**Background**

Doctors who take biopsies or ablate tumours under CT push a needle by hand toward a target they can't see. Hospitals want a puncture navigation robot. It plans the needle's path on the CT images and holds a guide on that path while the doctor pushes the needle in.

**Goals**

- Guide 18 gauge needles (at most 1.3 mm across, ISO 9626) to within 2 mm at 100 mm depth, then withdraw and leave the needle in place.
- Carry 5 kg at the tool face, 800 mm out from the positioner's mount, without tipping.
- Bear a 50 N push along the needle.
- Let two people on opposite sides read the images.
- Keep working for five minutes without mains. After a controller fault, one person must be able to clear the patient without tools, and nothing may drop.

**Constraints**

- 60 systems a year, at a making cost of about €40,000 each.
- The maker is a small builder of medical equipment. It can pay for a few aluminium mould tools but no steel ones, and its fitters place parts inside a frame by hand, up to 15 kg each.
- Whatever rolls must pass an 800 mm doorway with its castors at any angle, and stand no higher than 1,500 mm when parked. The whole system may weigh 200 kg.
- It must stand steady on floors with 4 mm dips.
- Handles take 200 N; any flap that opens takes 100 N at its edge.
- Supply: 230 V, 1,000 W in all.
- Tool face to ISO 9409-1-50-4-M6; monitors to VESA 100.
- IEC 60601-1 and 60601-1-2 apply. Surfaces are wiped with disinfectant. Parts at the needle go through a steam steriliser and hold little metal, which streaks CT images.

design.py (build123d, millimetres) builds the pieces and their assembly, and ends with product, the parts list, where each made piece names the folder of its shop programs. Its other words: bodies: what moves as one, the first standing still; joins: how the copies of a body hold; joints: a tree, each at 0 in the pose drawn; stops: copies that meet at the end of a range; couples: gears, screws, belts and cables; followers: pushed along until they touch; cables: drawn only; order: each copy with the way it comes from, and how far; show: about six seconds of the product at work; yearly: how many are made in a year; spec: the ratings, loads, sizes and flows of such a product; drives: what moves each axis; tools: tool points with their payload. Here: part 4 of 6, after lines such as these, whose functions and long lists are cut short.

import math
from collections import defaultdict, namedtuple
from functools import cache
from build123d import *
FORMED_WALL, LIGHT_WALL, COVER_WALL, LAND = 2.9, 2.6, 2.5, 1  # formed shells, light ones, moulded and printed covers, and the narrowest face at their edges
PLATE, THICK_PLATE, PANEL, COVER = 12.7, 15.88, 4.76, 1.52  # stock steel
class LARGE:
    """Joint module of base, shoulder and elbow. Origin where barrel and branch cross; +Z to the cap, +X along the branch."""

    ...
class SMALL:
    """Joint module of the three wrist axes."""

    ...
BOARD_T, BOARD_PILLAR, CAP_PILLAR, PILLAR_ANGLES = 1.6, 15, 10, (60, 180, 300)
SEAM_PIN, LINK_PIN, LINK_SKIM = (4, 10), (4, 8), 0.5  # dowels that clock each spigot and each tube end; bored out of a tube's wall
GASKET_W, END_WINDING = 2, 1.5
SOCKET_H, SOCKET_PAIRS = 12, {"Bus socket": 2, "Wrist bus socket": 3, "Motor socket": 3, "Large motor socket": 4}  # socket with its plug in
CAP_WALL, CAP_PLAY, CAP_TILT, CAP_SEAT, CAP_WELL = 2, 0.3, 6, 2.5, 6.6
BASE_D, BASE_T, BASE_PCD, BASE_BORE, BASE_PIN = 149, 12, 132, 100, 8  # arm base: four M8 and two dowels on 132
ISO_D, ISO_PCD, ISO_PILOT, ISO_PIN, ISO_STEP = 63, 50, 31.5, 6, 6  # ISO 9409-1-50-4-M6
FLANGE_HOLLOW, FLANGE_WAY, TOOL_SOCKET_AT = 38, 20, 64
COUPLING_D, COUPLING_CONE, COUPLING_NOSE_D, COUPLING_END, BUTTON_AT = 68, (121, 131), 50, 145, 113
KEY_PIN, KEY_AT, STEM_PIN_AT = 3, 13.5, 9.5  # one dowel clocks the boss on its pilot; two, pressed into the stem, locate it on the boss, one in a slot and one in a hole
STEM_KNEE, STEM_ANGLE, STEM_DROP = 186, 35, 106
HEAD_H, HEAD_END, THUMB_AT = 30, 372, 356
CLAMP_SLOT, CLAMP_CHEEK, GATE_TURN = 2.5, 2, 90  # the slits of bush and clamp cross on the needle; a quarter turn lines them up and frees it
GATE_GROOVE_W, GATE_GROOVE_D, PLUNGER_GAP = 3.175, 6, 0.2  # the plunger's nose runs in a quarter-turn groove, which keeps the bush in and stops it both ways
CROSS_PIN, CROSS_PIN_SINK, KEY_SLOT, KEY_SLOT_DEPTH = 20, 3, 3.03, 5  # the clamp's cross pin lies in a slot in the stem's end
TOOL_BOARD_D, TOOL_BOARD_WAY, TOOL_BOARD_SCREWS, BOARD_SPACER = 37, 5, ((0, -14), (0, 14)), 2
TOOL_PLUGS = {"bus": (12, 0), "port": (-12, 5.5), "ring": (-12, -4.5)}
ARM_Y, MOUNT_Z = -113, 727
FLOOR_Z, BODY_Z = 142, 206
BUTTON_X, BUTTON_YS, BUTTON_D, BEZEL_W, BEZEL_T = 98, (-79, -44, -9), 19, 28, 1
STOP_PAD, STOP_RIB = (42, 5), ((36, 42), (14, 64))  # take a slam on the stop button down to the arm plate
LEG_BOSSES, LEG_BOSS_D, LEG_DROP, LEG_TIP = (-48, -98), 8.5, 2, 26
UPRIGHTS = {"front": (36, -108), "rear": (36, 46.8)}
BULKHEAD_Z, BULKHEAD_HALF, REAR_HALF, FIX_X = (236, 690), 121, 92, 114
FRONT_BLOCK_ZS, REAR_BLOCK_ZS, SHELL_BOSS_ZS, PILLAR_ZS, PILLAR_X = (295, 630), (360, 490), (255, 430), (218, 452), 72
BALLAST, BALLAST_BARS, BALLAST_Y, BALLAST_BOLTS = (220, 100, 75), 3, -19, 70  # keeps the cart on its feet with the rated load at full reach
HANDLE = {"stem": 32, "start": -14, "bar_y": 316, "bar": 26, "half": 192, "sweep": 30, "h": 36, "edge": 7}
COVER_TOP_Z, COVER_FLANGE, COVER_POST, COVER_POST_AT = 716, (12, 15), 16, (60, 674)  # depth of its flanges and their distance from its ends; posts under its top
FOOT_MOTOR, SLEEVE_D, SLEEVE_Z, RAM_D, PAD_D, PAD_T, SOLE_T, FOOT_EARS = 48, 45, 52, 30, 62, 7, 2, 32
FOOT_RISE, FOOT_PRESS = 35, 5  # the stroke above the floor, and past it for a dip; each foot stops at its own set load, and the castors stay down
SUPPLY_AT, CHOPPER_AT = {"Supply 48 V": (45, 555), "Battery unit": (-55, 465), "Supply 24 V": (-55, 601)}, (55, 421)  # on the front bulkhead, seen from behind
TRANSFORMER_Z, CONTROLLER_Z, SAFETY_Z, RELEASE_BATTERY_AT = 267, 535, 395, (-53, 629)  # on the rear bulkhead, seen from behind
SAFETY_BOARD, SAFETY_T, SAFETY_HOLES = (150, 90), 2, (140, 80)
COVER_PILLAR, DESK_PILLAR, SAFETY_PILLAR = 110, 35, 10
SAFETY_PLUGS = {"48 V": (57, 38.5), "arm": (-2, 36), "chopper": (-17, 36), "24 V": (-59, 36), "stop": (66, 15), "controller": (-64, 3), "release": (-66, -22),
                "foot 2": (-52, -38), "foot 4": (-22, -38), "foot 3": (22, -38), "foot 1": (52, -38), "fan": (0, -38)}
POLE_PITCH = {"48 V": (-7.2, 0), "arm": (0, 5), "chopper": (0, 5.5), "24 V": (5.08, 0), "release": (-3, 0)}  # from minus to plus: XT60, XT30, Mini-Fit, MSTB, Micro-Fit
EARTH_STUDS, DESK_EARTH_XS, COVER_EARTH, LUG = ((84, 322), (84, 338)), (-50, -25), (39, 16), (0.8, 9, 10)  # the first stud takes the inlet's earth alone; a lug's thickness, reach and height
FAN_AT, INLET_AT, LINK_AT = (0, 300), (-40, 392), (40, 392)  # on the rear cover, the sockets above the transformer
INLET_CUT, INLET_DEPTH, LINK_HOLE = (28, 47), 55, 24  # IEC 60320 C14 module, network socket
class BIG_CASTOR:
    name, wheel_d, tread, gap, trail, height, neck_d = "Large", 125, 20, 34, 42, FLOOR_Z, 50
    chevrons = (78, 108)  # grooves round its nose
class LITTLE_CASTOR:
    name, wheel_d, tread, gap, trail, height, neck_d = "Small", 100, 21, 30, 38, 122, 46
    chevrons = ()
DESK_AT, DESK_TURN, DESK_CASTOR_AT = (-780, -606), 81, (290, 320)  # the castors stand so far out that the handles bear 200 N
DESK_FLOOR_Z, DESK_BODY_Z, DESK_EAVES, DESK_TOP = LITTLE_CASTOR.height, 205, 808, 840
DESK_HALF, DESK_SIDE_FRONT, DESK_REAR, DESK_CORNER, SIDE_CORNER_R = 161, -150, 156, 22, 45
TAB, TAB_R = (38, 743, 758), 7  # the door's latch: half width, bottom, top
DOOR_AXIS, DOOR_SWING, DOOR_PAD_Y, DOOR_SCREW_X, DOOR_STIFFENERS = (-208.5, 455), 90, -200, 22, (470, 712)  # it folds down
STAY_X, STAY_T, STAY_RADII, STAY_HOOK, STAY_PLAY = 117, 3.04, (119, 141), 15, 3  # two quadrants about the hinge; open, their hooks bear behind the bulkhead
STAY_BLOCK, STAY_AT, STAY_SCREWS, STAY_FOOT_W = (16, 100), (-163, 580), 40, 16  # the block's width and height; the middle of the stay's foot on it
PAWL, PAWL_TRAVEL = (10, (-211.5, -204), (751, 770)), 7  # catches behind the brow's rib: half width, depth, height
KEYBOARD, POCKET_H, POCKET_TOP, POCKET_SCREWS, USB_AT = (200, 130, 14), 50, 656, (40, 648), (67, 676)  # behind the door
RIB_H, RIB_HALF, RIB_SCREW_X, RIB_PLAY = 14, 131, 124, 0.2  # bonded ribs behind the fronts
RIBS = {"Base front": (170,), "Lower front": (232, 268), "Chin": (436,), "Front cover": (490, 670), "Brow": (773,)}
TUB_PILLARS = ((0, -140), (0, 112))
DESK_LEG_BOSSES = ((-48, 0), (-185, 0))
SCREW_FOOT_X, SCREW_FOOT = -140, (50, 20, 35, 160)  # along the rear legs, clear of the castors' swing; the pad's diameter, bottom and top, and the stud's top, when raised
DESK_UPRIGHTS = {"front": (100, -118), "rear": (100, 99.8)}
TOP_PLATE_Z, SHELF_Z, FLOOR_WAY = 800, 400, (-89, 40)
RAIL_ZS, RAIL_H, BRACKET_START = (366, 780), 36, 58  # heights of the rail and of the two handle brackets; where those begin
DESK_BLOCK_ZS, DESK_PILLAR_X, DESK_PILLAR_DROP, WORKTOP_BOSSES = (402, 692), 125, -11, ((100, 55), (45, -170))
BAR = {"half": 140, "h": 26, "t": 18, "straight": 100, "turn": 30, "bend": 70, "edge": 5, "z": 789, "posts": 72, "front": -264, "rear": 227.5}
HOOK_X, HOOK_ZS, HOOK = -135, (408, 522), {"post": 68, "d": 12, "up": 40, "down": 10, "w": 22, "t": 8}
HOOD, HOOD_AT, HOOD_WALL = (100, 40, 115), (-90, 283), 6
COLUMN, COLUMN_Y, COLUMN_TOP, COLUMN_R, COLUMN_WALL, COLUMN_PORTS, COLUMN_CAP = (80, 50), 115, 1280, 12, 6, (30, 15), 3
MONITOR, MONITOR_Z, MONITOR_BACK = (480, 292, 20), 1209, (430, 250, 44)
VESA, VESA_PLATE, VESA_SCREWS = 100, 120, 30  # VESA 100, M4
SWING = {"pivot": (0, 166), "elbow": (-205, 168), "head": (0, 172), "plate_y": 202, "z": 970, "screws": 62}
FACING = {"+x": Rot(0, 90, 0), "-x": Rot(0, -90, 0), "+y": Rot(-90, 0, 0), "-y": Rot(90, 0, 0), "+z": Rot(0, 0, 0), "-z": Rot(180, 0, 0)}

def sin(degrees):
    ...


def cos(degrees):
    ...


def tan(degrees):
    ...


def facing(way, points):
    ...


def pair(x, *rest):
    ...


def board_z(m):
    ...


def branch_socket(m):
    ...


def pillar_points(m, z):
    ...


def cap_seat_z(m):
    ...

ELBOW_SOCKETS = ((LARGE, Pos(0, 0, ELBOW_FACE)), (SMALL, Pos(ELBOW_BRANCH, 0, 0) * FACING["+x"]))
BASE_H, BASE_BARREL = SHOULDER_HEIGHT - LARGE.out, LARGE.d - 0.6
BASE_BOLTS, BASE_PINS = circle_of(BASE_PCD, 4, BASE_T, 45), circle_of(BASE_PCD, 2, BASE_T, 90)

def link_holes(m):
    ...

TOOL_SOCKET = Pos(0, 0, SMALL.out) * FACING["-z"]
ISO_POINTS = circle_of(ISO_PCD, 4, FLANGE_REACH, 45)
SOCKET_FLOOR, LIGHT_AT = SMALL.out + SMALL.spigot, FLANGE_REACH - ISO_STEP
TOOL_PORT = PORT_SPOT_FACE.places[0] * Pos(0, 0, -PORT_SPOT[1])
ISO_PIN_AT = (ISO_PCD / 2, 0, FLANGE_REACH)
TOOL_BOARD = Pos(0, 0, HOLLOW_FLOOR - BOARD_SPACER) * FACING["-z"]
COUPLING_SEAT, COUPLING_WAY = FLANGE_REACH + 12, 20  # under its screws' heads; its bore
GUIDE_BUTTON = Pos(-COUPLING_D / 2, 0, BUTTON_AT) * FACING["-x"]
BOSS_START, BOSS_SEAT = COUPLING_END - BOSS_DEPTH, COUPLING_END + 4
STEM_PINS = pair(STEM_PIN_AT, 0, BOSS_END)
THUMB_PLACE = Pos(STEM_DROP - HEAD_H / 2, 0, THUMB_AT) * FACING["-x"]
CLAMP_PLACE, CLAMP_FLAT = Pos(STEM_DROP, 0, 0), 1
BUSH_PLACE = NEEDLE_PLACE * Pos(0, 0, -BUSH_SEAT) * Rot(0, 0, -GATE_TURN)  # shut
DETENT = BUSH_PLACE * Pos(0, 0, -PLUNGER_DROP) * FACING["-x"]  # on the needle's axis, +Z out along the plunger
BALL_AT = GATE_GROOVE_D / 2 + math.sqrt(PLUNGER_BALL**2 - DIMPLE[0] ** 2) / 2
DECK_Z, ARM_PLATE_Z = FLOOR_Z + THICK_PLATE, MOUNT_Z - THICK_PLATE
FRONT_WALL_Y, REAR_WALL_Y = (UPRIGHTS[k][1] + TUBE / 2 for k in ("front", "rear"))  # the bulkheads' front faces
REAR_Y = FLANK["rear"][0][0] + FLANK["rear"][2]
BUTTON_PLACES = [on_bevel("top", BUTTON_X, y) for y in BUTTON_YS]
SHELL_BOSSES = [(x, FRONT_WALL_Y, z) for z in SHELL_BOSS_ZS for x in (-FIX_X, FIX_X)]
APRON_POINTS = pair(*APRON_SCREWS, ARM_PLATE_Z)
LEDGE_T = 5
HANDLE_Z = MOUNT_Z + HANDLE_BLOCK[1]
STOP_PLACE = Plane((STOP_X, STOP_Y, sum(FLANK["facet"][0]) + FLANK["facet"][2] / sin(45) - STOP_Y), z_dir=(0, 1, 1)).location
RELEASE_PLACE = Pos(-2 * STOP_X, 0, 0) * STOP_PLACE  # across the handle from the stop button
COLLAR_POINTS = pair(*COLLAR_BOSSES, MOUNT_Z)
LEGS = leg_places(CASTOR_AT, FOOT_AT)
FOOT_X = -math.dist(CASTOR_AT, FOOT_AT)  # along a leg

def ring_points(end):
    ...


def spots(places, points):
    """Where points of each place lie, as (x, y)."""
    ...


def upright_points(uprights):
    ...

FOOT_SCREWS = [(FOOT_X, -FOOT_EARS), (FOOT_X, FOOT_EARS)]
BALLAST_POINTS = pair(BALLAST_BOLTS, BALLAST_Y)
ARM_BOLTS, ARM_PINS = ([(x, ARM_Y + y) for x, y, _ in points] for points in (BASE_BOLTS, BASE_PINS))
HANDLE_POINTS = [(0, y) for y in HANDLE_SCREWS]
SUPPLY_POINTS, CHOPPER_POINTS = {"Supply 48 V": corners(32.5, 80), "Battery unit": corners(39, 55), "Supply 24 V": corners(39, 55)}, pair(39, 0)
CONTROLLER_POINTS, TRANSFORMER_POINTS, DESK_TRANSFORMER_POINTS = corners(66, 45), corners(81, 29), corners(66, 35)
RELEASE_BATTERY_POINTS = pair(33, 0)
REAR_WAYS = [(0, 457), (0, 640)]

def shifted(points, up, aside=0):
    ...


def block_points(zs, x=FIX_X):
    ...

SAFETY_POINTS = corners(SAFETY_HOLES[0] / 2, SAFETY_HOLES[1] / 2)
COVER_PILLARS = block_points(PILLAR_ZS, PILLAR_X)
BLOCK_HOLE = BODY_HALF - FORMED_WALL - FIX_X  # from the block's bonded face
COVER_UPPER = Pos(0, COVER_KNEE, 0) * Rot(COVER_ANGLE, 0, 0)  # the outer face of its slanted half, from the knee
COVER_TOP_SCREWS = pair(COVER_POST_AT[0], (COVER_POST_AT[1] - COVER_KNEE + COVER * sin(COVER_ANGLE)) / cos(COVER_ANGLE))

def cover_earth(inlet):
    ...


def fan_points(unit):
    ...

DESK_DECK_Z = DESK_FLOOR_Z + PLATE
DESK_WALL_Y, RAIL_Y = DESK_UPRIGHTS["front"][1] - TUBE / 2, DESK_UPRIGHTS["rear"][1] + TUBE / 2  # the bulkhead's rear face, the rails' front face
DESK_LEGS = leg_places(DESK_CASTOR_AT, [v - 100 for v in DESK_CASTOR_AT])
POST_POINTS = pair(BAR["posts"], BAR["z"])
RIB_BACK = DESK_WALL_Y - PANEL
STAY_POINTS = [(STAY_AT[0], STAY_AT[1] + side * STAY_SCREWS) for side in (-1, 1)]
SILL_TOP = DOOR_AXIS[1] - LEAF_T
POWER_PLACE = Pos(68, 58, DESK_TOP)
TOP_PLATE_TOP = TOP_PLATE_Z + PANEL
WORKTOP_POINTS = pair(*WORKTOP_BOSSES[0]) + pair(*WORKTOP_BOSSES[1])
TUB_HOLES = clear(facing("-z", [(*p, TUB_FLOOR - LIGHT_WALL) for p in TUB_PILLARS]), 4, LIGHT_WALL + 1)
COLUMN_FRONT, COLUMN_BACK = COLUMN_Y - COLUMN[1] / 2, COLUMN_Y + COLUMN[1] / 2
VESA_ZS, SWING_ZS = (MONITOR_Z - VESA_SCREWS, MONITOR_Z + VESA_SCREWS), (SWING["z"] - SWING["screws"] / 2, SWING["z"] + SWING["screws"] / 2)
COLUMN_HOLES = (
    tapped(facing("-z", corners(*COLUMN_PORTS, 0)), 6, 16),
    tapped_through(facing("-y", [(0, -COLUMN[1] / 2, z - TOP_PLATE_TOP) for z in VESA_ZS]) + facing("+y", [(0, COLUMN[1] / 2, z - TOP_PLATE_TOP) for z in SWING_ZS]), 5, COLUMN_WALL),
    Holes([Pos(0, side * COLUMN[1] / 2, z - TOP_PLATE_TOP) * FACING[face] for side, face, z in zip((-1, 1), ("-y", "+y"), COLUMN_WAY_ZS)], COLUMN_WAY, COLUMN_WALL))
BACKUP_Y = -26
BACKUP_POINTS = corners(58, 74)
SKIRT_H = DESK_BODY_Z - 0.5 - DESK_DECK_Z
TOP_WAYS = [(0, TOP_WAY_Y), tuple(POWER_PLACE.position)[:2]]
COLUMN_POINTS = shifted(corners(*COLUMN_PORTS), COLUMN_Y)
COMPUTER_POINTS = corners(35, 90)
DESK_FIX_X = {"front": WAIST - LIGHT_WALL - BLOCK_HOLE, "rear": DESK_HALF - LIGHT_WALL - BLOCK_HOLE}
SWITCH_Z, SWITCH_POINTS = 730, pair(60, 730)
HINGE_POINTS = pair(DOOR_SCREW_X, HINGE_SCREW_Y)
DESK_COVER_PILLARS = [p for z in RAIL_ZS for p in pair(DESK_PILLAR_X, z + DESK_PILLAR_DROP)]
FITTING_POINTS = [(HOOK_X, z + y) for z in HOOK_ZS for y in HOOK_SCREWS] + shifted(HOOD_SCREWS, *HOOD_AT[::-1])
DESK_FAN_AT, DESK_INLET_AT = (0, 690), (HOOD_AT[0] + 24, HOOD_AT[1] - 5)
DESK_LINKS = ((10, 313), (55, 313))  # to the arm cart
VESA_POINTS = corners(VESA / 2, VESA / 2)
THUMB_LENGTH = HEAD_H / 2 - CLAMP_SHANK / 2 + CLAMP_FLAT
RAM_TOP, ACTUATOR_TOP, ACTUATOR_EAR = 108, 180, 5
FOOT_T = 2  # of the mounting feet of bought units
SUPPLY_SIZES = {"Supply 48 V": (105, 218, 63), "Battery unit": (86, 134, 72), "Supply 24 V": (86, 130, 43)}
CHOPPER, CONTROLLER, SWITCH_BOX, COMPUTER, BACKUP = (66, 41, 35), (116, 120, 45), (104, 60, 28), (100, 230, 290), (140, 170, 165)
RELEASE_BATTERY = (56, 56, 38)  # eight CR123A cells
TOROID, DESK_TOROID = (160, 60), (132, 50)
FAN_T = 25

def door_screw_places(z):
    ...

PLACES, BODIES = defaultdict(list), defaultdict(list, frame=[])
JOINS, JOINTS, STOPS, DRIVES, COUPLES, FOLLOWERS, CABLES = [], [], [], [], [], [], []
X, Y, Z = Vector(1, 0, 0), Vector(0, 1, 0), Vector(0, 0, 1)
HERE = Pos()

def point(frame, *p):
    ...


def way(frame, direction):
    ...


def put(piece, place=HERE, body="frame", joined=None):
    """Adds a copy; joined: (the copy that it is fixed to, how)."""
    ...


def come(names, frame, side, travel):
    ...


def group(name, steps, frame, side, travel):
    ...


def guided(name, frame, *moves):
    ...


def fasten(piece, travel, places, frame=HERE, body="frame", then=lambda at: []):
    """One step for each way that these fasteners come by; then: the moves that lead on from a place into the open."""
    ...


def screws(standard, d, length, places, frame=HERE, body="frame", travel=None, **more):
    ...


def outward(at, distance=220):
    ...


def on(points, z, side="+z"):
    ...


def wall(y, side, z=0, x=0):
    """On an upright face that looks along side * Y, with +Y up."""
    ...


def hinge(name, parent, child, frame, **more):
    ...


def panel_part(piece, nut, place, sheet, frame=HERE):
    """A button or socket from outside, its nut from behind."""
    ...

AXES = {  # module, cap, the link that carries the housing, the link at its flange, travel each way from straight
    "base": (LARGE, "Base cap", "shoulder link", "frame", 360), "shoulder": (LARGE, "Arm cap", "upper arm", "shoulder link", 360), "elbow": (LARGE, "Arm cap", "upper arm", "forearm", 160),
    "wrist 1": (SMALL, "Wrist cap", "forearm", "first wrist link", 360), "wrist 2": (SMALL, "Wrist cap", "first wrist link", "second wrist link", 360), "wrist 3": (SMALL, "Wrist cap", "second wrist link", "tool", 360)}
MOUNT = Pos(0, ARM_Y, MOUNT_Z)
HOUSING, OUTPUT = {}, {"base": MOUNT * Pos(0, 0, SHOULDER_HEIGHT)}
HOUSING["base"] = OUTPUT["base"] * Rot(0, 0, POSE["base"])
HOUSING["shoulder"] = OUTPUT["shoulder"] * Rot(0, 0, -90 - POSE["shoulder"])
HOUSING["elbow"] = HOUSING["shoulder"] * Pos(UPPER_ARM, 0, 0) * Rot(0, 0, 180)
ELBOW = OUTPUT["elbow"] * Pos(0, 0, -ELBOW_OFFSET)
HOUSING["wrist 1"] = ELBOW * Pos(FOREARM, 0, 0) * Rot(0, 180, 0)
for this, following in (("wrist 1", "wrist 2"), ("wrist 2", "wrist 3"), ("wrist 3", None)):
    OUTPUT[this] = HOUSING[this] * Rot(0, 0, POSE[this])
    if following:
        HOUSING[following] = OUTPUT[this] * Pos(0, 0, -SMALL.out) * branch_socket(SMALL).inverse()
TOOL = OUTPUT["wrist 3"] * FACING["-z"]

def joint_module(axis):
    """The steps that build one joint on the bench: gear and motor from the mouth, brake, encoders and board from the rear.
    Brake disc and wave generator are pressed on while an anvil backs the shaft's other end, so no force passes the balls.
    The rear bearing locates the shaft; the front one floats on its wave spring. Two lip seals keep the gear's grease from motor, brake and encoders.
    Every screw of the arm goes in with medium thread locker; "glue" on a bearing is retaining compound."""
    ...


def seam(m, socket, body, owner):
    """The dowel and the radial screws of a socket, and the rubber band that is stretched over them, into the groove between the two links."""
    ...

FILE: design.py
def link_tube(m, name, start, end, body):
    """The dowels go in while the glue is wet, and set the axes at both ends parallel."""
    origin = start * Pos(0, 0, m.collar)
    tube = put(name, origin, body)
    ends = [come(put(f"{m.name} tube end", at, body, (tube, "glue")), at, -Z, 30) for at in (start, end)]
    pins = [come(put("Link pin", origin * at * Pos(0, 0, -LINK_PIN[1]), body, (tube, "press")), origin * at, Z, 12) for at in link_holes(m).places]
    return group(body + " tube", [{"put": [tube]}, *ends, *pins], start, Z, 30)


def arm_steps():
    base, elbow, tool_flange = put("Arm base", MOUNT), put("Elbow housing", ELBOW, "forearm"), put("Tool flange", TOOL, "tool")
    steps = {axis: joint_module(axis) for axis in AXES}
    housings = {axis: steps[axis][0]["put"][0] for axis in AXES}
    branch = {axis: HOUSING[axis] * branch_socket(AXES[axis][0]) for axis in AXES}
    big, small = (ELBOW * socket for _, socket in ELBOW_SOCKETS)

    def joined(axis, side):
        return group(axis, steps[axis], HOUSING[axis], side, 30)

    def at_branch(axis):
        return seam(AXES[axis][0], branch[axis], AXES[axis][2], housings[axis])

    order = [
        come(base, HERE, Z, 20), *screws("ISO4762", 8, 25, facing("+z", BASE_BOLTS), MOUNT),
        *joined("base", Z), *seam(LARGE, MOUNT * Pos(0, 0, BASE_H), "frame", base), *joined("shoulder", Z), *at_branch("base"),
        *link_tube(LARGE, "Upper arm tube", branch["shoulder"], branch["elbow"], "upper arm"), *at_branch("shoulder"), *joined("elbow", -X), *at_branch("elbow"),
        come(elbow, big, -Z, 30), *seam(LARGE, big, "forearm", elbow),
        *link_tube(SMALL, "Forearm tube", small, branch["wrist 1"], "forearm"), *seam(SMALL, small, "forearm", elbow),
        *[step for axis in ("wrist 1", "wrist 2", "wrist 3") for step in (*joined(axis, -X), *at_branch(axis))],
        *group("flange", [{"put": [tool_flange]}, *tool_board_steps(), *coupling_steps(tool_flange)], TOOL, Z, 30), *seam(SMALL, TOOL * TOOL_SOCKET, "tool", tool_flange)]
    for axis, (m, cap, link, *_) in AXES.items():
        order += [come(put(cap, HOUSING[axis], link), HOUSING[axis], Z, 70), *screws("ISO7380", 3, 8, on(pillar_points(m, 0), cap_seat_z(m) + CAP_SEAT), HOUSING[axis], link, 35),
                  {"put": [put(f"{cap} gasket", HOUSING[axis], link, (housings[axis], "glue"))], "in_place": "poured"}]  # the cap is waxed, so the bead stays on the housing
    return order + guide_steps()


def tool_board_steps():
    at = TOOL * TOOL_BOARD
    return [*fasten("Board spacer", 30, on(TOOL_BOARD_SCREWS, -BOARD_SPACER), at, "tool"), come(put("Tool board", at, "tool"), at, Z, 30), *screws("ISO7380", 3, 8, on(TOOL_BOARD_SCREWS, BOARD_T), at, "tool", 35)]


def tool_part(piece, place=HERE, joined=None):
    return put(piece, TOOL * place, "tool", joined)


def coupling_steps(flange):
    """On the bench, so that port, ring and button are plugged into the tool board while the flange's back is open."""
    coupling = tool_part("Coupling")
    return [
        come(tool_part("Tool port", TOOL_PORT), TOOL, -X, 20), come(tool_part("Port cap", TOOL_PORT), TOOL, -X, 12),
        come(tool_part("Flange pin", Pos(*ISO_PIN_AT) * Pos(0, 0, -6), (flange, "press")), TOOL, Z, 15),
        come(tool_part("Light ring", joined=(flange, "glue")), TOOL, Z, 20), come(coupling, TOOL, Z, 20), *screws("ISO4762", 6, 20, on(ISO_POINTS, COUPLING_SEAT), TOOL, "tool"),
        come(tool_part("Guide button", GUIDE_BUTTON, (coupling, "glue")), TOOL, -X, 25), come(tool_part("Key pin", Pos(KEY_AT, 0, COUPLING_END - 6), (coupling, "press")), TOOL, Z, 15)]


def guide_steps():
    stem, clamp, gate, detent = tool_part("Guide stem"), tool_part("Needle clamp", CLAMP_PLACE), TOOL * CLAMP_PLACE * BUSH_PLACE, TOOL * CLAMP_PLACE * DETENT
    boss, dowels = tool_part("Stem boss"), [tool_part("Key pin", Pos(*p) * Pos(0, 0, -4), (stem, "press")) for p in STEM_PINS]
    JOINS.append([dowels[1], boss, "press"])
    guide = [{"put": [stem]}, come(dowels, TOOL, -Z, 15),
             *group("boss", [{"put": [boss]}, come(tool_part("Union nut"), TOOL, Z, 35)], TOOL, -Z, 15),
             *screws("ISO4762", 8, 25, on([(0, 0)], BOSS_SEAT, "-z"), TOOL, "tool")]
    bush, plunger, ball = put("Needle bush", gate, "needle gate"), put("Plunger", detent * Pos(0, 0, GATE_GROOVE_D / 2 + PLUNGER_GAP), "tool"), put("Plunger ball", detent * Pos(0, 0, BALL_AT), "gate detent")
    pin = tool_part("Cross pin", Pos(STEM_DROP - CROSS_PIN / 2, 0, HEAD_END - CROSS_PIN_SINK) * FACING["+x"], (clamp, "press"))
    hinge("needle gate", "tool", "needle gate", gate, range=[0, GATE_TURN], holds_by=[ball, bush])
    STOPS.extend({"joint": "needle gate", "at": turn, "between": [bush, plunger]} for turn in (0, GATE_TURN))
    JOINTS.append({"name": "gate detent", "type": "slide", "on": "tool", "moves": "gate detent", "at": point(detent, 0, 0, BALL_AT), "axis": way(detent, Z), "range": [-0.2, 0.4]})
    FOLLOWERS.append({"joint": "gate detent", "between": [ball, bush], "toward": -1})
    return [*group("guide", guide, TOOL, Z, 30),
            *group("needle clamp", [{"put": [clamp]}, come(pin, TOOL, -X, 25), come(bush, TOOL, -X, 20), come([plunger, ball], detent, Z, 14)], TOOL, Z, 30),
            come(tool_part("Thumb screw", THUMB_PLACE * Pos(0, 0, -THUMB_LENGTH)), TOOL, -X, 15)]


def castor_steps(c, legs, cart, frame=HERE):
    """Four castors, trailing toward the cart's middle."""
    steps = []
    for k, leg in enumerate(legs, 1):
        at = frame * Pos(leg.position) * Rot(0, 0, 180 * (leg.position.Y > 0))
        axle, swivel, wheels = at * Pos(0, c.trail, c.wheel_d / 2) * FACING["+x"], f"{cart} castor {k}", f"{cart} wheels {k}"
        steps.append(come([put(f"{c.name} castor stem", at), put(f"{c.name} castor body", at, swivel), put(f"{c.name} castor pedal", at, swivel), put(f"{c.name} castor wheels", axle, wheels),
                           *[put(f"{c.name} castor tyre", axle * Pos(0, 0, side * (c.gap + c.tread) / 2), wheels) for side in (-1, 1)]], HERE, -Z, 20))
        hinge(swivel, "frame", swivel, at * Pos(0, 0, c.height - 20))  # the pedal locks swivel and wheels, but is drawn fixed
        hinge(wheels, swivel, wheels, axle)
    return steps


def foot_steps():
    steps = []
    for k, leg in enumerate(LEGS, 1):
        at, foot = leg * Pos(FOOT_X, 0, 0), f"foot {k}"
        case, ram, pad = put("Foot actuator", at), put("Foot ram", at, foot), put("Foot pad", at, foot)
        steps += [come([case, ram], HERE, -Z, 50), *screws("ISO4762", 6, 16, on(FOOT_SCREWS, FLOOR_Z - ACTUATOR_EAR, "-z"), leg),
                  come(put("Wiper ring", at, joined=(case, "glue")), HERE, -Z, 60), come(pad, HERE, -Z, 10),
                  *screws("ISO10642", 6, 16, on([(0, 0)], SOLE_T + 0.2, "-z"), at, foot), come(put("Foot sole", at, foot, (pad, "glue")), HERE, -Z, 10)]
        JOINTS.append({"name": foot, "type": "slide", "on": "frame", "moves": foot, "at": point(at, 0, 0, SLEEVE_Z + 20), "axis": [0, 0, 1], "range": [-FOOT_PRESS, FOOT_RISE]})
        DRIVES.append({"joint": foot, "by": [case, ram], "rated": 1000, "peak": 1500, "speed": 8, "brake": True})  # the self-locking screw is the brake
    return steps


def weld(piece, place, *others):
    name = put(piece, place)
    JOINS.extend([name, other, "weld"] for other in others)  # MIG fillets; stitched on sheet
    return name


def earth_steps(places, travel):
    return [step for place in places for step in (come(put("Earth lug", place), place, Z, travel), *screws("ISO4762", 4, 6, on([(0, 0)], LUG[0]), place, travel=travel))]


def side_panel_steps(piece, side, blocks, then, frame=HERE, pinned=0):
    """blocks: (x of its hole, y of the face that it bears on, z). The first slide onto pins, if it has any; the screws of the rest go in through the open back."""
    panel = put(piece, frame)
    places = [Plane((side * (x + BLOCK_HOLE), y, z), (-side, 0, 0), (0, 1, 0)).location for x, y, z in blocks]
    bonded = [put("Panel block", frame * at, joined=(panel, "glue")) for at in places]
    return [{"group": piece, "steps": [{"put": [panel]}, come(bonded, frame, -side * X, 30)]}, guided("@" + piece, frame, (9 if pinned else 5) * Y, 80 * side * X),
            *screws("ISO4762", 4, 12, [at * Pos(BLOCK_HOLE, 0, 8) for at in places[pinned:]], frame, then=then)]


def service_steps(inside, fan, inlet, links, unit="Fan"):
    """Fan, mains inlet and network sockets of a rear cover; inside: its frame, +Z into the cart."""
    outward = FACING["-z"]
    cover, stud = BODIES["frame"][-1], inside * Pos(*cover_earth(inlet), COVER)
    return [*screws("ISO7380", 4, 8, on([(0, 0)], -COVER, "-z"), stud), come(put("Earth lug", stud), inside, Z, 20), come(put("Earth nut", stud * Pos(0, 0, LUG[0])), inside, Z, 20),
            come(put(unit, inside * Pos(*fan, COVER)), inside, Z, 20), *screws("ISO7380", 4, 10, on([(fan[0] + x, fan[1] + y) for x, y in fan_points(unit)], 0, "-z"), inside),
            come(put("Mains inlet", inside * Pos(*inlet, 0) * outward, joined=(cover, "snap")), inside, -Z, 40),
            *[step for link in links for step in panel_part("Network socket", "Socket nut", Pos(*link, 0) * outward, COVER, inside)]]


FRONT_WALL, REAR_WALL = wall(FRONT_WALL_Y + PANEL, 1), wall(REAR_WALL_Y + PANEL, 1)  # the bulkheads' rear faces
REAR_COVER = wall(REAR_WALL_Y + PANEL + COVER_PILLAR + COVER, -1)
SAFETY, ARM_EARTHS = REAR_WALL * Pos(0, SAFETY_Z, SAFETY_PILLAR), [REAR_WALL * Pos(*at, 0) for at in EARTH_STUDS]


def arm_cart_steps():
    floor = put("Floor plate", Pos(0, 0, FLOOR_Z))
    posts = [weld("Upright", Pos(*p, DECK_Z), floor) for p in upright_points(UPRIGHTS)]
    plate, bulkhead = weld("Arm plate", Pos(0, 0, ARM_PLATE_Z), *posts), weld("Front bulkhead", FRONT_WALL * Pos(0, 0, -PANEL), *posts[:2])
    rear = weld("Rear bulkhead", REAR_WALL * Pos(0, 0, -PANEL), *posts[2:])
    order = [{"put": [floor]}, come(posts, HERE, Z, 20), come(plate, HERE, Z, 20), come(bulkhead, HERE, X, 260), come(rear, HERE, Y, 30),
             come([weld("Cover post", REAR_WALL * Pos(*p, 0), rear) for p in pair(*COVER_POST_AT)], HERE, Y, 30),
             come([put("Base pin", Pos(*p, MOUNT_Z - 10), joined=(plate, "press")) for p in ARM_PINS], HERE, Z, 15), come(put("Arm plate grommet", Pos(0, ARM_Y, ARM_PLATE_Z)), HERE, Z, 25),
             come([put("Panel pin", FRONT_WALL * Pos(*p, -PANEL), joined=(bulkhead, "press")) for p in block_points(FRONT_BLOCK_ZS)], HERE, Y, 15), *foot_steps()]
    order += [guided(put("Ballast", Pos(0, BALLAST_Y, DECK_Z + k * BALLAST[2])), HERE, 40 * Z, 300 * X) for k in range(BALLAST_BARS)]
    order += screws("ISO4762", 10, 240, on(BALLAST_POINTS, DECK_Z + BALLAST_BARS * BALLAST[2]))
    at = FRONT_WALL * Pos(*CHOPPER_AT, 0)
    order += [guided(put("Brake chopper", at), HERE, 10 * Y, -130 * X), *screws("ISO4762", 4, 6, on(CHOPPER_POINTS, FOOT_T), at, travel=45, then=lambda _: [-130 * X])]
    for unit, (x, z) in SUPPLY_AT.items():
        at = FRONT_WALL * Pos(x, z, 0)
        order += [guided(put(unit, at), HERE, 10 * Y, outward(at.position)), *screws("ISO4762", 4, 10, on(SUPPLY_POINTS[unit], -PANEL, "-z"), at)]
    for piece, (x, z), points in (("Transformer", (0, TRANSFORMER_Z), TRANSFORMER_POINTS), ("Controller", (0, CONTROLLER_Z), CONTROLLER_POINTS), ("Release battery", RELEASE_BATTERY_AT, RELEASE_BATTERY_POINTS)):
        order += [come(put(piece, REAR_WALL * Pos(x, z, 0)), HERE, Y, 30), *screws("ISO4762", 4, 6, on(shifted(points, z, x), FOOT_T), REAR_WALL)]
    order += [*earth_steps(ARM_EARTHS, 20), come([put("Grommet", REAR_WALL * Pos(*at, -PANEL)) for at in REAR_WAYS], HERE, Y, 20),
              *fasten("Cap pillar", 10, on(SAFETY_POINTS, -SAFETY_PILLAR), SAFETY), come(put("Safety board", SAFETY), HERE, Y, 30), *screws("ISO7380", 3, 8, on(SAFETY_POINTS, SAFETY_T), SAFETY),
              *[guided(put("Leg cover", leg), leg, 19 * Z, 240 * X) for leg in LEGS], *screws("TAPPING", 4.2, 25, on(spots(LEGS, [(x, 0) for x in LEG_BOSSES]), FLOOR_Z, "-z")),
              guided(put("Front base cover"), HERE, 57 * Z, -260 * Y), guided(put("Rear base cover"), HERE, 57 * Z, 260 * Y), *screws("TAPPING", 4.2, 25, on(ring_points(-1) + ring_points(1), FLOOR_Z, "-z")),
              *castor_steps(BIG_CASTOR, LEGS, "arm cart"), *arm_steps(),
              come(put("Apron"), HERE, -Y, 120), *screws("ISO4762", 4, 12, on(APRON_POINTS, ARM_PLATE_Z - LEDGE_T, "-z")),
              come(put("Front shell"), HERE, -Y, 160), *screws("TAPPING", 4.2, 16, facing("+y", [(x, y + PANEL, z) for x, y, z in SHELL_BOSSES])),
              come(put("Handle block", Pos(0, 0, MOUNT_Z)), HERE, Y, 120),
              *group("collar", [{"put": [put("Collar back")]}, *panel_part("Stop button", "Stop nut", STOP_PLACE, STOP_PAD[1]), *panel_part("Release button", "Button nut", RELEASE_PLACE, COVER_WALL)], HERE, Y, 220),
              *screws("TAPPING", 4.2, 32, on(COLLAR_POINTS, ARM_PLATE_Z, "-z")),
              come(put("Push handle", Pos(0, 0, HANDLE_Z + HANDLE["h"] / 2)), HERE, Y, 120),
              *screws("ISO4762", 8, 55, on(HANDLE_POINTS, ARM_PLATE_Z, "-z"), travel=65, then=lambda at: [-8 * Y, 220 * X])]
    blocks = [(FIX_X, FRONT_WALL_Y + PANEL, z) for z in FRONT_BLOCK_ZS] + [(FIX_X, REAR_WALL_Y + PANEL, z) for z in REAR_BLOCK_ZS]

    def round_bevel(at):
        """A ball-end driver reaches these screws from the back, 20 degrees off their line."""
        return [25 * Y, outward(at, 38) * -1, 120 * Y]

    buttons = side_panel_steps("Button side panel", 1, blocks, round_bevel, pinned=len(FRONT_BLOCK_ZS))
    bezel = Plane(BUTTON_PLACES[1].position, Y, Plane(BUTTON_PLACES[1]).z_dir).location
    buttons[0]["steps"] += [come(put("Button bezel", bezel), bezel, Z, 10),
                            *[step for place in BUTTON_PLACES for step in panel_part("Push button", "Button nut", place * Pos(0, 0, BEZEL_T), FORMED_WALL + BEZEL_T)]]
    return [*order, *buttons, *side_panel_steps("Plain side panel", -1, blocks, round_bevel, pinned=len(FRONT_BLOCK_ZS)), *fasten("Long pillar", 10, on(COVER_PILLARS, 0), REAR_WALL),
            *group("rear cover", [{"put": [put("Rear cover", REAR_COVER)]}, *service_steps(REAR_COVER, FAN_AT, INLET_AT, [LINK_AT])], HERE, Y, 100),
            *screws("ISO7380", 4, 8, on(COVER_PILLARS, 0, "-z") + [COVER_UPPER * at for at in on(COVER_TOP_SCREWS, 0, "-z")], REAR_COVER)]


DESK = Pos(*DESK_AT, 0) * Rot(0, 0, DESK_TURN)
DESK_WALL, DESK_COVER = DESK * wall(DESK_WALL_Y, 1), DESK * wall(RAIL_Y + PANEL + DESK_PILLAR + COVER, -1)
MONITORS = DESK * wall(COLUMN_FRONT - PANEL, -1, MONITOR_Z), DESK * wall(SWING["plate_y"], 1, MONITOR_Z)
DESK_TRANSFORMER, DESK_EARTHS = DESK * Pos(0, 0, DESK_FLOOR_Z) * FACING["-z"], [DESK * wall(RAIL_Y, -1, RAIL_ZS[0], x) for x in DESK_EARTH_XS]
FRONT_RIBS = {"Base front": "Low rib", "Lower front": "Low rib", "Chin": "Door rib", "Brow": "Brow rib"}


def door_steps(bulkhead):
    """The keyboard's pocket, and the door in front of it with its hinge, latch and stays."""
    inside = DESK * wall(RIB_BACK, -1)
    pocket, door = put("Keyboard pocket", inside), put("Front cover", DESK, "door")
    keyboard = put("Keyboard", inside * Pos(0, SILL_TOP + COVER_WALL + KEYBOARD[1] / 2, COVER_WALL), joined=(pocket, "rests"))
    stiffeners = [put("Door stiffener", DESK * Pos(0, 0, z - RIB_H / 2), "door", (door, "glue")) for z in DOOR_STIFFENERS]
    leaves, latch = [put("Hinge base", DESK), put("Hinge leaf", DESK, "door")], [put("Door latch", DESK, "door"), put("Latch pawl", DESK, "latch pawl")]
    hinge("door", "frame", "door", DESK * Pos(0, *DOOR_AXIS) * FACING["+x"], range=[0, DOOR_SWING], holds_by=leaves, after={"door latch": -PAWL_TRAVEL})
    JOINTS.append({"name": "door latch", "type": "slide", "on": "door", "moves": "latch pawl", "at": point(DESK, 0, sum(PAWL[1]) / 2, TAB[2]), "axis": [0, 0, 1], "range": [-PAWL_TRAVEL, 0], "holds_by": latch})
    blocks = [put("Stay block", DESK * Pos(0, 0, STAY_AT[1]) * Rot(0, turn, 0), "door", (door, "glue")) for turn in (0, 180)]
    stays = []
    for side, face in ((1, "+x"), (-1, "-x")):
        stay = put("Door stay", DESK * Plane.YZ.offset(side * (STAY_X + STAY_T / 2) - STAY_T / 2).location, "door")
        stays += [come(stay, DESK, side * X, 60), *screws("TAPPING", 4.2, 16, facing(face, [(side * (STAY_X + STAY_T), *p) for p in STAY_POINTS]), DESK, "door", 45)]
        STOPS.append({"joint": "door", "at": DOOR_SWING, "between": [stay, bulkhead]})
    built = [{"put": [door]}, come(stiffeners + blocks, DESK, Y, 60), come(latch, DESK, Y, 60), come(leaves, DESK, Y, 60),
             *screws("TAPPING", 4.2, 13, [at for z in DOOR_STIFFENERS for at in door_screw_places(z)], DESK, "door")]
    return [come(pocket, DESK, -Y, 80), *screws("ISO7380", 4, 8, on(pair(*POCKET_SCREWS), COVER_WALL), inside), guided(keyboard, DESK, 2 * Z, -0.5 * Y, POCKET_H * Z, -80 * Y),
            *group("door", built, DESK, -Y, 130), *screws("ISO4762", 4, 10, on(HINGE_POINTS, SILL_TOP - PANEL, "-z"), DESK), *stays]

def planning_cart_steps():
    def at(piece, x=0, y=0, z=0, joined=None):
        return put(piece, DESK * Pos(x, y, z), joined=joined)

    def screw(*what, **more):
        return screws(*what, DESK, **more)

    floor = at("Desk floor plate", z=DESK_FLOOR_Z)
    posts = [weld("Desk upright", DESK * Pos(*p, DESK_DECK_Z), floor) for p in upright_points(DESK_UPRIGHTS)]
    rail, bulkhead = weld("Rail", DESK * wall(RAIL_Y, 1, RAIL_ZS[0]), *posts[2:]), weld("Desk bulkhead", DESK_WALL * Pos(0, 0, -PANEL), *posts[:2])
    brackets = [weld("Handle bracket", DESK * wall(y, side, RAIL_ZS[1]), post) for y, side, post in zip((RAIL_Y, RAIL_Y + PANEL), (1, -1), posts[2:])]
    order = [come(floor, DESK, -X, 100), come(posts, DESK, Z, 20), come(weld("Shelf", DESK * Pos(0, 0, SHELF_Z), *posts), DESK, Y, 260), come(weld("Top plate", DESK * Pos(0, 0, TOP_PLATE_Z), *posts), DESK, Z, 20),
             come(bulkhead, DESK, -Y, 120), come(weld("Door sill", DESK * Pos(0, 0, SILL_TOP - PANEL), bulkhead), DESK, -Y, 80), come([rail, *brackets], DESK, Y, 60),
             come([weld("Skirt", DESK * Pos(0, 0, DESK_DECK_Z + k * SKIRT_H) * Rot(0, 180 * k, 0), floor) for k in range(2)], DESK, Y, 320),
             *earth_steps(DESK_EARTHS, 360), come([at("Floor grommet", *FLOOR_WAY, DESK_FLOOR_Z), *[at(piece, *p, TOP_PLATE_Z) for piece, p in zip(("Top plate grommet", "Grommet"), TOP_WAYS)]], DESK, Z, 20),
             *panel_part("USB socket", "Socket nut", wall(RIB_BACK, -1, *USB_AT[::-1]), PANEL, DESK),
             come(at("Workstation", z=SHELF_Z + PANEL), DESK, Y, 260), *screw("ISO4762", 4, 10, on(COMPUTER_POINTS, SHELF_Z, "-z")),
             guided(at("Backup supply", 0, BACKUP_Y, DESK_DECK_Z), DESK, 75 * Z + 17 * Y, -300 * X), *screw("ISO4762", 4, 20, on(shifted(BACKUP_POINTS, BACKUP_Y), DESK_FLOOR_Z, "-z")),
             come(put("Desk transformer", DESK_TRANSFORMER), DESK, -Z, 60), *screws("ISO4762", 4, 12, on(DESK_TRANSFORMER_POINTS, FOOT_T), DESK_TRANSFORMER),
             *fasten("Pan pillar", 10, on(TUB_PILLARS, DESK_FLOOR_Z, "-z"), DESK), come(at("Belly pan"), DESK, -Z, 60), *screw("ISO7380", 4, 8, TUB_HOLES.places),
             come(put("Network switch", DESK_WALL * Pos(0, SWITCH_Z, 0)), DESK, Y, 320), *screws("ISO4762", 4, 6, on(SWITCH_POINTS, FOOT_T), DESK_WALL)]
    column = at("Column", 0, COLUMN_Y, TOP_PLATE_TOP)
    order += [come(column, DESK, Z, 20), *screw("ISO4762", 6, 16, on(COLUMN_POINTS, TOP_PLATE_Z, "-z"), travel=60, then=lambda at: [100 * Y]),
              *[come(put("Column grommet", mouth * Pos(0, 0, -COLUMN_WALL)), mouth, Z, 15) for mouth in (DESK * Pos(0, COLUMN_Y, TOP_PLATE_TOP) * place for place in COLUMN_HOLES[2].places)],
              come(at("Column cap", 0, COLUMN_Y, COLUMN_TOP, (column, "glue")), DESK, Z, 10),
              come([at("Column boot", 0, COLUMN_FRONT, 0, (column, "glue")), put("Column insert", DESK * wall(COLUMN_FRONT, -1), joined=(column, "glue"))], DESK, -Y, 20)]
    top = at("Worktop")
    order += [*group("worktop", [{"put": [top]}, come([at("Worktop boss", *p, TOP_PLATE_TOP, (top, "glue")) for p in WORKTOP_POINTS], DESK, -Z, 40),
                                 *panel_part("Push button", "Button nut", POWER_PLACE, FORMED_WALL, DESK)], DESK, Z, 500), *screw("TAPPING", 4.2, 19, on(WORKTOP_POINTS, TOP_PLATE_Z, "-z"))]

    def rib_screws(name):
        return screw("TAPPING", 4.2, 16, [wall(DESK_WALL_Y, 1, z, x) for x, z in block_points(RIBS[name], RIB_SCREW_X)], then=lambda at: [35 * Y + 50 * (at.Z < DESK_BODY_Z) * Z, outward(at)])

    order += [*door_steps(bulkhead), come(at("Right door jamb"), DESK, X, 60), come(at("Left door jamb"), DESK, -X, 60), *rib_screws("Front cover")]
    for name, rib in FRONT_RIBS.items():
        front = at(name)
        ribs = [at(rib, z=z - RIB_H / 2, joined=(front, "glue")) for z in RIBS[name]]
        order += [*group(name, [{"put": [front]}, come(ribs, DESK, Y, 130)], DESK, -Y, 130), *rib_screws(name)]
    for name, side, face, bar, length in (("Front post", -1, RIB_BACK, BAR["front"], 140), ("Rear post", 1, RAIL_Y + PANEL, BAR["rear"], 120)):
        order += [come([put(name, DESK * wall(face, side, z, x)) for x, z in POST_POINTS], DESK, side * Y, 110),
                  come(put("Handle bar", DESK * Pos(0, bar, BAR["z"]) * Rot(0, 0, 180 * (side > 0))), DESK, side * Y, 30),
                  *screw("ISO4762", 6, length, [wall(face - side * PANEL, -side, z, x) for x, z in POST_POINTS], travel=length + 35, then=lambda at: [outward(at)])]
    blocks = [(DESK_FIX_X["front"], DESK_WALL_Y, z) for z in DESK_BLOCK_ZS] + [(DESK_FIX_X["rear"], RAIL_Y + PANEL, z - 4) for z in RAIL_ZS]
    order += [*[step for name, side in (("Right desk panel", 1), ("Left desk panel", -1)) for step in side_panel_steps(name, side, blocks, lambda at: [(DESK_REAR + 20 - at.Y) * Y], DESK)],
              *fasten("Short pillar", 80, [wall(RAIL_Y + PANEL, 1, z, x) for x, z in DESK_COVER_PILLARS], DESK)]
    outside = DESK_COVER * FACING["-z"] * Rot(0, 0, 180)  # +Y still up, x turned round
    cover = [{"put": [put("Desk rear cover", DESK_COVER)]}, *service_steps(DESK_COVER, DESK_FAN_AT, DESK_INLET_AT, DESK_LINKS, "Desk fan"),
             come([put("Cable hook", outside * Pos(-HOOK_X, z, 0) * Rot(0, 0, turn)) for z, turn in zip(HOOK_ZS, (180, 0))] + [put("Inlet hood", outside * Pos(-HOOD_AT[0], HOOD_AT[1], 0))], DESK, Y, 30),
             *screws("TAPPING", 4.2, 19, on(FITTING_POINTS, COVER), DESK_COVER)]
    order += [{"group": "desk rear cover", "steps": cover}, guided("@desk rear cover", DESK, 3 * Y, -32 * Z, 100 * Y), *screws("ISO7380", 4, 8, on(DESK_COVER_PILLARS, 0, "-z"), DESK_COVER),
              *[guided(put(f"Desk leg cover {'ABCD'[k]}", DESK * leg), DESK * leg, 16 * Z, 70 * X, 60 * Z) for k, leg in enumerate(DESK_LEGS)], *screw("TAPPING", 4.2, 25, on(spots(DESK_LEGS, DESK_LEG_BOSSES), DESK_FLOOR_Z, "-z")),
              come([put("Screw foot", DESK * leg * Pos(SCREW_FOOT_X, 0, 0)) for leg in DESK_LEGS[2:]], DESK, -Z, 45),
              *castor_steps(LITTLE_CASTOR, DESK_LEGS, "planning cart", DESK),
              come(put("Monitor plate", MONITORS[0] * Pos(0, 0, -PANEL)), DESK, -Y, 20), *screws("ISO10642", 5, 10, on([(0, -VESA_SCREWS), (0, VESA_SCREWS)], -0.1), MONITORS[0]),
              come([put("Monitor", MONITORS[0]), put("Screen", MONITORS[0])], DESK, -Y, 30), *screws("ISO4762", 4, 12, on(VESA_POINTS, -PANEL, "-z"), MONITORS[0])]
    links = {"frame": "Swing bracket", "swing arm": "Swing arm", "lift arm": "Lift arm", "rear monitor": "Swing head"}
    swing = [put(piece, DESK, body) for body, piece in links.items()]
    for k, (swivel, z, travel) in enumerate((("pivot", SWING["z"], [-30, 15]), ("elbow", SWING["z"] + 75, [0, 150]), ("head", MONITOR_Z, [-30, 0]))):
        hinge(f"monitor {swivel}", *list(links)[k : k + 2], DESK * Pos(*SWING[swivel], z), range=travel, holds_by=swing[k : k + 2])
    return [*order, come(swing, DESK, Y, 40), *screw("ISO4762", 5, 10, facing("+y", [(0, COLUMN_BACK + 5, z) for z in SWING_ZS])),
            come([put(piece, MONITORS[1], "rear monitor") for piece in ("Monitor", "Screen")], DESK, Y, 30), *screws("ISO4762", 4, 12, on(VESA_POINTS, -4, "-z"), MONITORS[1], "rear monitor", then=lambda at: [math.copysign(130, at.Y) * Y])]


ORDER = arm_cart_steps() + planning_cart_steps()


# ---------------------------------------------------------------- wiring

# Contacts go into their plugs once a lead is threaded. The ties that hold the wires to the frames are left out
BEND = 3.25  # radius of a wire's bends, in diameters
LOOP_Z = 232  # the leads of the arm cart's rear cover hang down to here
HEAVY = ((2.2, "red"), (2.2, "black"), (2.2, "white"))  # 48 V on 1.5 mm2, and the shielded RS-485 pair
SLIM = ((1.6, "red"), (1.6, "black"), (1.6, "white"))  # 48 V on 0.75 mm2 for the wrist
THIN = ((1.2, "red"), (1.2, "black"), (1.2, "white"))  # 48 V on 0.14 mm2, and the bus, for the tool
POWER, SIGNAL, FINE = ((2.2, "red"), (2.2, "black")), ((1.2, "red"), (1.2, "black")), ((0.8, "red"), (0.8, "black"))
MAINS, EARTH, CORD, DATA = ((2.4, "brown"), (2.4, "blue")), ((2.4, "green"),), ((5, "black"),), ((4, "grey"),)
MOTOR = SLIM[:2]  # 0.75 mm2, for the feet and the release
PHASES = {m: [(d, colour) for colour in ("blue", "yellow", "brown") for _ in range(leads)] for m, d, leads in ((LARGE, 1.6, 2), (SMALL, 1.4, 1))}  # twice 0.75 mm2 a phase, or 0.5 mm2


def spread(wires):
    return wires[0][0] / 2 / sin(180 / len(wires)) + 0.05 if len(wires) > 1 else 0


def bend_r(wires):
    return BEND * wires[0][0] + spread(wires)


def via(frame, body, *points):
    return [(body, (frame * Pos(*p)).position) for p in points]


def lay(wires, route, poles=()):
    """Wires side by side along a route of (body, point), with its corners rounded; at its end they may spread to the poles of a plug."""
    points = [p for _, p in route]
    ways = [(b - a).normalized() for a, b in zip(points, points[1:])]
    for k, (d, colour) in enumerate(wires):
        aside = Plane(points[0], z_dir=ways[0]).x_dir.rotate(Axis((0, 0, 0), ways[0]), 360 * k / len(wires)) * spread(wires)
        marks = [(route[0][0], points[0] + aside, ways[0])]
        for (body, p), u, v in zip(route[1:], ways, ways[1:]):
            angle = u.get_angle(v)
            reach = bend_r(wires) * tan(angle / 2)
            marks.append((body, p - u * reach + aside, u))
            if angle > 0.5:
                aside = aside.rotate(Axis((0, 0, 0), u.cross(v)), angle)
                marks.append((body, p + v * reach + aside, v))
        marks.append((route[-1][0], points[-1] + (poles[k] if poles else aside), ways[-1]))
        marks = marks[:1] + [b for a, b in zip(marks, marks[1:]) if (b[1] - a[1]).length > 0.3]
        CABLES.append({"d": d, "finish": f"{colour} rubber", "through": [[body, [round(v, 2) for v in p], [round(v, 4) for v in u]] for body, p, u in marks]})


def over(axis, socket, to, wires):
    """Up out of a socket of the drive board, and across to above another spot."""
    m, _, link, *_ = AXES[axis]
    top = board_z(m) + BOARD_T + SOCKET_H
    return via(HOUSING[axis], link, (*m.sockets[socket], top), *[(*at, top + bend_r(wires)) for at in (m.sockets[socket], to)])


def down_tube(axis, wires, at=(0, 0)):
    """From the board down the wire tube, which turns with the flange; the wires twist along it."""
    m, _, link, beyond, _ = AXES[axis]
    return over(axis, "tube", at, wires) + via(HOUSING[axis], link, (*at, board_z(m))) + via(HOUSING[axis], beyond, (*at, -m.out))


def out_branch(axis, wires):
    """From the board round its flat, and through the window into the branch."""
    m, _, link, *_ = AXES[axis]
    x = m.window_x + spread(wires) + wires[0][0] / 2 + 1
    return over(axis, "branch", (x, 0), wires) + via(HOUSING[axis], link, (x, 0, 0))


def arm_wiring():
    for axis, (m, _, link, *_) in AXES.items():
        phases, radial_way = PHASES[m], Vector(*m.lead_at).normalized()
        outer, inner = (Vector(*m.lead_at) + radial_way * m.lead_d * k for k in ((0, 0) if m is LARGE else (0.08, -0.22)))  # six leads lie round the brake's pair, three beside it
        winding = radial_way * (m.stator_d / 2 - 6)
        lay(phases, over(axis, "motor", (outer.X, outer.Y), phases) + via(HOUSING[axis], link, (outer.X, outer.Y, m.floor - 2), (winding.X, winding.Y, m.stator_z[1] + END_WINDING)))
        coil = radial_way * m.brake_d / 2
        lay(FINE, over(axis, "motor", (inner.X, inner.Y), FINE) + via(HOUSING[axis], link, *[(p.X, p.Y, m.floor + 4) for p in (inner, coil)]))
    lay(HEAVY, out_branch("base", HEAVY) + down_tube("shoulder", HEAVY)[::-1])
    lay(HEAVY, out_branch("shoulder", HEAVY) + out_branch("elbow", HEAVY)[::-1])
    lay(SLIM, down_tube("elbow", SLIM) + via(ELBOW, "forearm", (0, 0, 0)) + out_branch("wrist 1", SLIM)[::-1])
    lay(SLIM, down_tube("wrist 1", SLIM) + out_branch("wrist 2", SLIM)[::-1])
    lay(SLIM, down_tube("wrist 2", SLIM) + out_branch("wrist 3", SLIM)[::-1])
    plugs = {name: point(TOOL_BOARD, *at, BOARD_T) for name, at in TOOL_PLUGS.items()}

    def plug(name, z):
        return (*plugs[name][:2], z), plugs[name]

    lay(THIN, down_tube("wrist 3", THIN) + via(TOOL, "tool", (0, 0, SOCKET_FLOOR), *plug("bus", TOOL_SOCKET_AT)))
    lay(FINE * 2, via(TOOL, "tool", point(TOOL_PORT, 0, 0, -12), (-FLANGE_HOLLOW / 2, 0, TOOL_SOCKET_AT), *plug("port", TOOL_SOCKET_AT)))
    for y, end in ((1, (0, ISO_D / 2 + 0.1, LIGHT_AT + 3)), (-1, (16 - COUPLING_D / 2, -1, BUTTON_AT))):
        lay(FINE, via(TOOL, "tool", end, (0, y, end[2]), (0, y, TOOL_SOCKET_AT + 2 + y), *plug("ring", TOOL_SOCKET_AT + 2 + y)))


def arm_cart_wiring():
    wall_y, way_z, top_way_z = REAR_WALL_Y + PANEL, REAR_WAYS[0][1], REAR_WAYS[1][1]
    toroid_y, lane_y, inlet = wall_y + TOROID[1], wall_y + TOROID[1] + 12, Vector(INLET_AT[0], REAR_Y - INLET_DEPTH, INLET_AT[1])
    controller_top, controller_low = CONTROLLER_Z + CONTROLLER[1] / 2, CONTROLLER_Z - CONTROLLER[1] / 2

    def run(wires, *points, before=(), into=None):
        poles = [((SAFETY * Pos(*POLE_PITCH[into])).position - SAFETY.position) * side / 2 for side in (1, -1) if into]
        lay(wires, [*before, *via(HERE, "frame", *points)], poles)

    def plug(name, y):
        """From this y, behind the safety board, into its plug."""
        x, board_y, z = point(SAFETY, *SAFETY_PLUGS[name], SAFETY_T)
        return (x, y, z), (x, board_y, z)

    def terminal(unit, x, z):
        return Vector(point(FRONT_WALL * Pos(*SUPPLY_AT[unit]), x, z, SUPPLY_SIZES[unit][2]))

    def through_way(name, x, dz, y):
        return (x, 15, way_z + dz), (x, y, way_z + dz), *plug(name, y)

    def loop(start, ahead, down, up):
        """From a socket of the rear cover into a hanging loop, so that the cover can be set down 250 mm away."""
        return start, (start.X, ahead, start.Z), (down[0], ahead, start.Z), (*down, start.Z), (*down, LOOP_Z), (*up, LOOP_Z)

    first_lug, second_lug = (Vector(point(stud, -LUG[1], 0, LUG[2])) for stud in ARM_EARTHS)
    run(MAINS, *loop(inlet - 14 * Z, inlet.Y - 13, (-64, 166), (-46, 142)), *[(-46, y, TRANSFORMER_Z + 28) for y in (142, toroid_y)])
    run(EARTH, *loop(inlet + 4 * Z, inlet.Y - 13, (first_lug.X, 168), (first_lug.X, 150)), (first_lug.X, 150, first_lug.Z), first_lug)
    lug = point(REAR_COVER * Pos(*cover_earth(INLET_AT), COVER), -LUG[1], 0, LUG[2])
    run(EARTH, (inlet.X, inlet.Y, lug[2]), (inlet.X, inlet.Y - 10, lug[2]), (lug[0], inlet.Y - 10, lug[2]), lug)
    mains, round_x = terminal("Supply 48 V", 38, -97), -REAR_HALF - 8
    onward = [Vector(p) for p in ((round_x, 20, SAFETY_Z + 25), (mains.X, 0, mains.Z), mains)]
    run(MAINS, *[(-62, y, TRANSFORMER_Z) for y in (toroid_y, lane_y)], *[(round_x, lane_y, z) for z in (TRANSFORMER_Z, onward[0].Z)], *onward)
    level, aside = wall_y + TOROID[1] / 2, -6 * Z
    run(EARTH, second_lug, *[(x, level + 6, second_lug.Z) for x in (second_lug.X, round_x)], (round_x, level + 6, onward[0].Z + aside.Z), *[p + aside for p in onward])
    run(EARTH, second_lug, (second_lug.X, level, second_lug.Z), (-TOROID[0] / 2 * cos(45), level, TRANSFORMER_Z + TOROID[0] / 2 * sin(45)))
    for start, end in ((terminal("Supply 48 V", -30, -45), terminal("Battery unit", 22, 45)), (terminal("Battery unit", -22, 55), terminal("Supply 24 V", -22, -50))):
        run(POWER, start, (start.X, -4, start.Z), (end.X, -4, end.Z), end)
    for name, colour, start, x, dz, y in (("48 V", "orange", terminal("Battery unit", 22, -50), 0, -6, 20), ("24 V", "yellow", terminal("Supply 24 V", 22, -50), 6, -2, 26),
                                          ("chopper", "grey", Vector(point(FRONT_WALL, CHOPPER_AT[0], CHOPPER_AT[1] + 16, CHOPPER[2])), -6, -2, 13)):
        run(((POWER[0][0], colour), POWER[1]), start, (start.X, 2, start.Z), *through_way(name, x, dz, lane_y - y), into=name)
    start = terminal("Battery unit", 0, 55)
    run(SIGNAL * 2, start, (start.X, 8, start.Z), (1, 8, top_way_z - 6), (1, wall_y + 12, top_way_z - 6), (1, wall_y + 12, controller_top))
    gap_z = (BULKHEAD_Z[1] + ARM_PLATE_Z) / 2
    run(POWER, (0, ARM_Y, gap_z), (0, -10, gap_z), (3, -10, way_z + 40), *through_way("arm", 3, 5, lane_y), before=down_tube("base", POWER), into="arm")
    run(HEAVY[2:], (3, ARM_Y + 3, gap_z), (6, 0, gap_z), (6, 0, top_way_z), (6, wall_y + 25, top_way_z), (6, wall_y + 25, controller_top), before=down_tube("base", HEAVY[2:], (0, -4)))
    lane_x = BASE_D / 2 + 6
    for k, place in enumerate(BUTTON_PLACES):
        y, z = place.position.Y, top_way_z - 4 + 4 * k
        run(SIGNAL, point(place, 0, 0, BEZEL_T - 24), point(place, 0, 0, -31), (lane_x, y, MOUNT_Z + 2), (lane_x, y, 675 + 4 * k), (lane_x, 12, 670 + 4 * k), (-4, 12, z), (-4, wall_y + 15 + 4 * k, z), (-20 - 6 * k, wall_y + 15 + 4 * k, z - 20), (-20 - 6 * k, wall_y + 15 + 4 * k, controller_top))
    power, end = BUTTON_PLACES[0], terminal("Battery unit", -36, 55)
    start, bend = (Vector(point(power, 0, 0, z)) - 4 * Y for z in (BEZEL_T - 24, -31))
    run(SIGNAL, start, bend, (lane_x, start.Y, MOUNT_Z + 2), (end.X, start.Y, gap_z), (end.X, -8, gap_z), (end.X, -8, end.Z), end)
    stop = point(STOP_PLACE, 0, 0, -36)
    run(((1, "yellow"),) * 4, point(STOP_PLACE, 0, 0, -30), stop, (lane_x + 4, *stop[1:]), (lane_x + 4, 15, way_z + 40), *through_way("stop", -4, 5, wall_y + 36))

    def to_release(dz, y, z):
        """Round the rear bulkhead's edge into the release plug."""
        return (-round_x, 24, z), (-round_x, y, z), *[Vector(p) + dz * Z for p in plug("release", y)]

    button, pack = point(RELEASE_PLACE, 0, 0, -33), point(REAR_WALL * Pos(*RELEASE_BATTERY_AT), -24, -24, RELEASE_BATTERY[2])
    run(MOTOR, point(RELEASE_PLACE, 0, 0, -24), button, (-lane_x - 2, *button[1:]), (-lane_x - 2, 24, way_z - 45), *to_release(0, wall_y + 44, SAFETY_Z - 4), into="release")
    run(MOTOR, pack, (pack[0], lane_y - 20, pack[2]), (lane_x, lane_y - 20, way_z - 30), *[Vector(p) - 3 * Z for p in plug("release", lane_y - 20)], into="release")
    coil, past_board, tube = LARGE.brake_d / 2, LARGE.board_d / 2 - 2, (4, 0)
    low, high = LARGE.floor + 4, board_z(LARGE) + BOARD_T + SOCKET_H + 3
    second_coil = via(HOUSING["base"], AXES["base"][2], *[(r * cos(25), -r * sin(25), z) for r, z in ((coil, low), (past_board, low), (past_board, high))], (*tube, high), (*tube, board_z(LARGE)))
    run(SIGNAL, (-5, ARM_Y, gap_z), (-5, 20, gap_z), (-16, 20, top_way_z), (-16, 20, way_z - 30), *to_release(3, wall_y + 38, SAFETY_Z + 4),
        before=second_coil + via(HOUSING["base"], "frame", (*tube, -LARGE.out)), into="release")
    x = point(SAFETY, *SAFETY_PLUGS["controller"], 0)[0]
    run(((6, "grey"),), (x - 8, wall_y + 38, controller_low), *plug("controller", wall_y + 38))
    x, z = LINK_AT
    run(DATA, (x, REAR_Y - 26, z), (x, lane_y - 2, z), (x + 6, lane_y - 2, LOOP_Z), (x + 28, lane_y + 20, LOOP_Z), (x + 22, lane_y, z + 20), (x - 4, wall_y + 36, z + 20), (x - 4, wall_y + 36, controller_low))
    x, y, z = FAN_AT[0] + 10, REAR_Y - COVER - FAN_T / 2, FAN_AT[1] + 40
    run(SIGNAL, (x, y, z), (x, y, z + 10), (x, lane_y + 8, z + 10), (x, lane_y + 8, LOOP_Z), (FAN_AT[0], lane_y - 4, LOOP_Z), *plug("fan", lane_y - 4))
    for k, leg in enumerate(LEGS, 1):
        x, y, z = point(leg, FOOT_X - FOOT_MOTOR, 0, ACTUATOR_TOP)
        side, level = math.copysign(1, x), z + 18
        past_ballast = [(side * (BALLAST[0] / 2 + 7), v, level) for v in (y + 18, wall_y + 10)] * (y < 0)
        rise = (side * (REAR_HALF - 6 + 5 * (y < 0)), lane_y - 20)
        run(MOTOR, (x, y, z), (x, y, level), *past_ballast, (*rise, level + 8 * (y > 0)), (*rise, SAFETY_Z - 55), *plug(f"foot {k}", rise[1]))
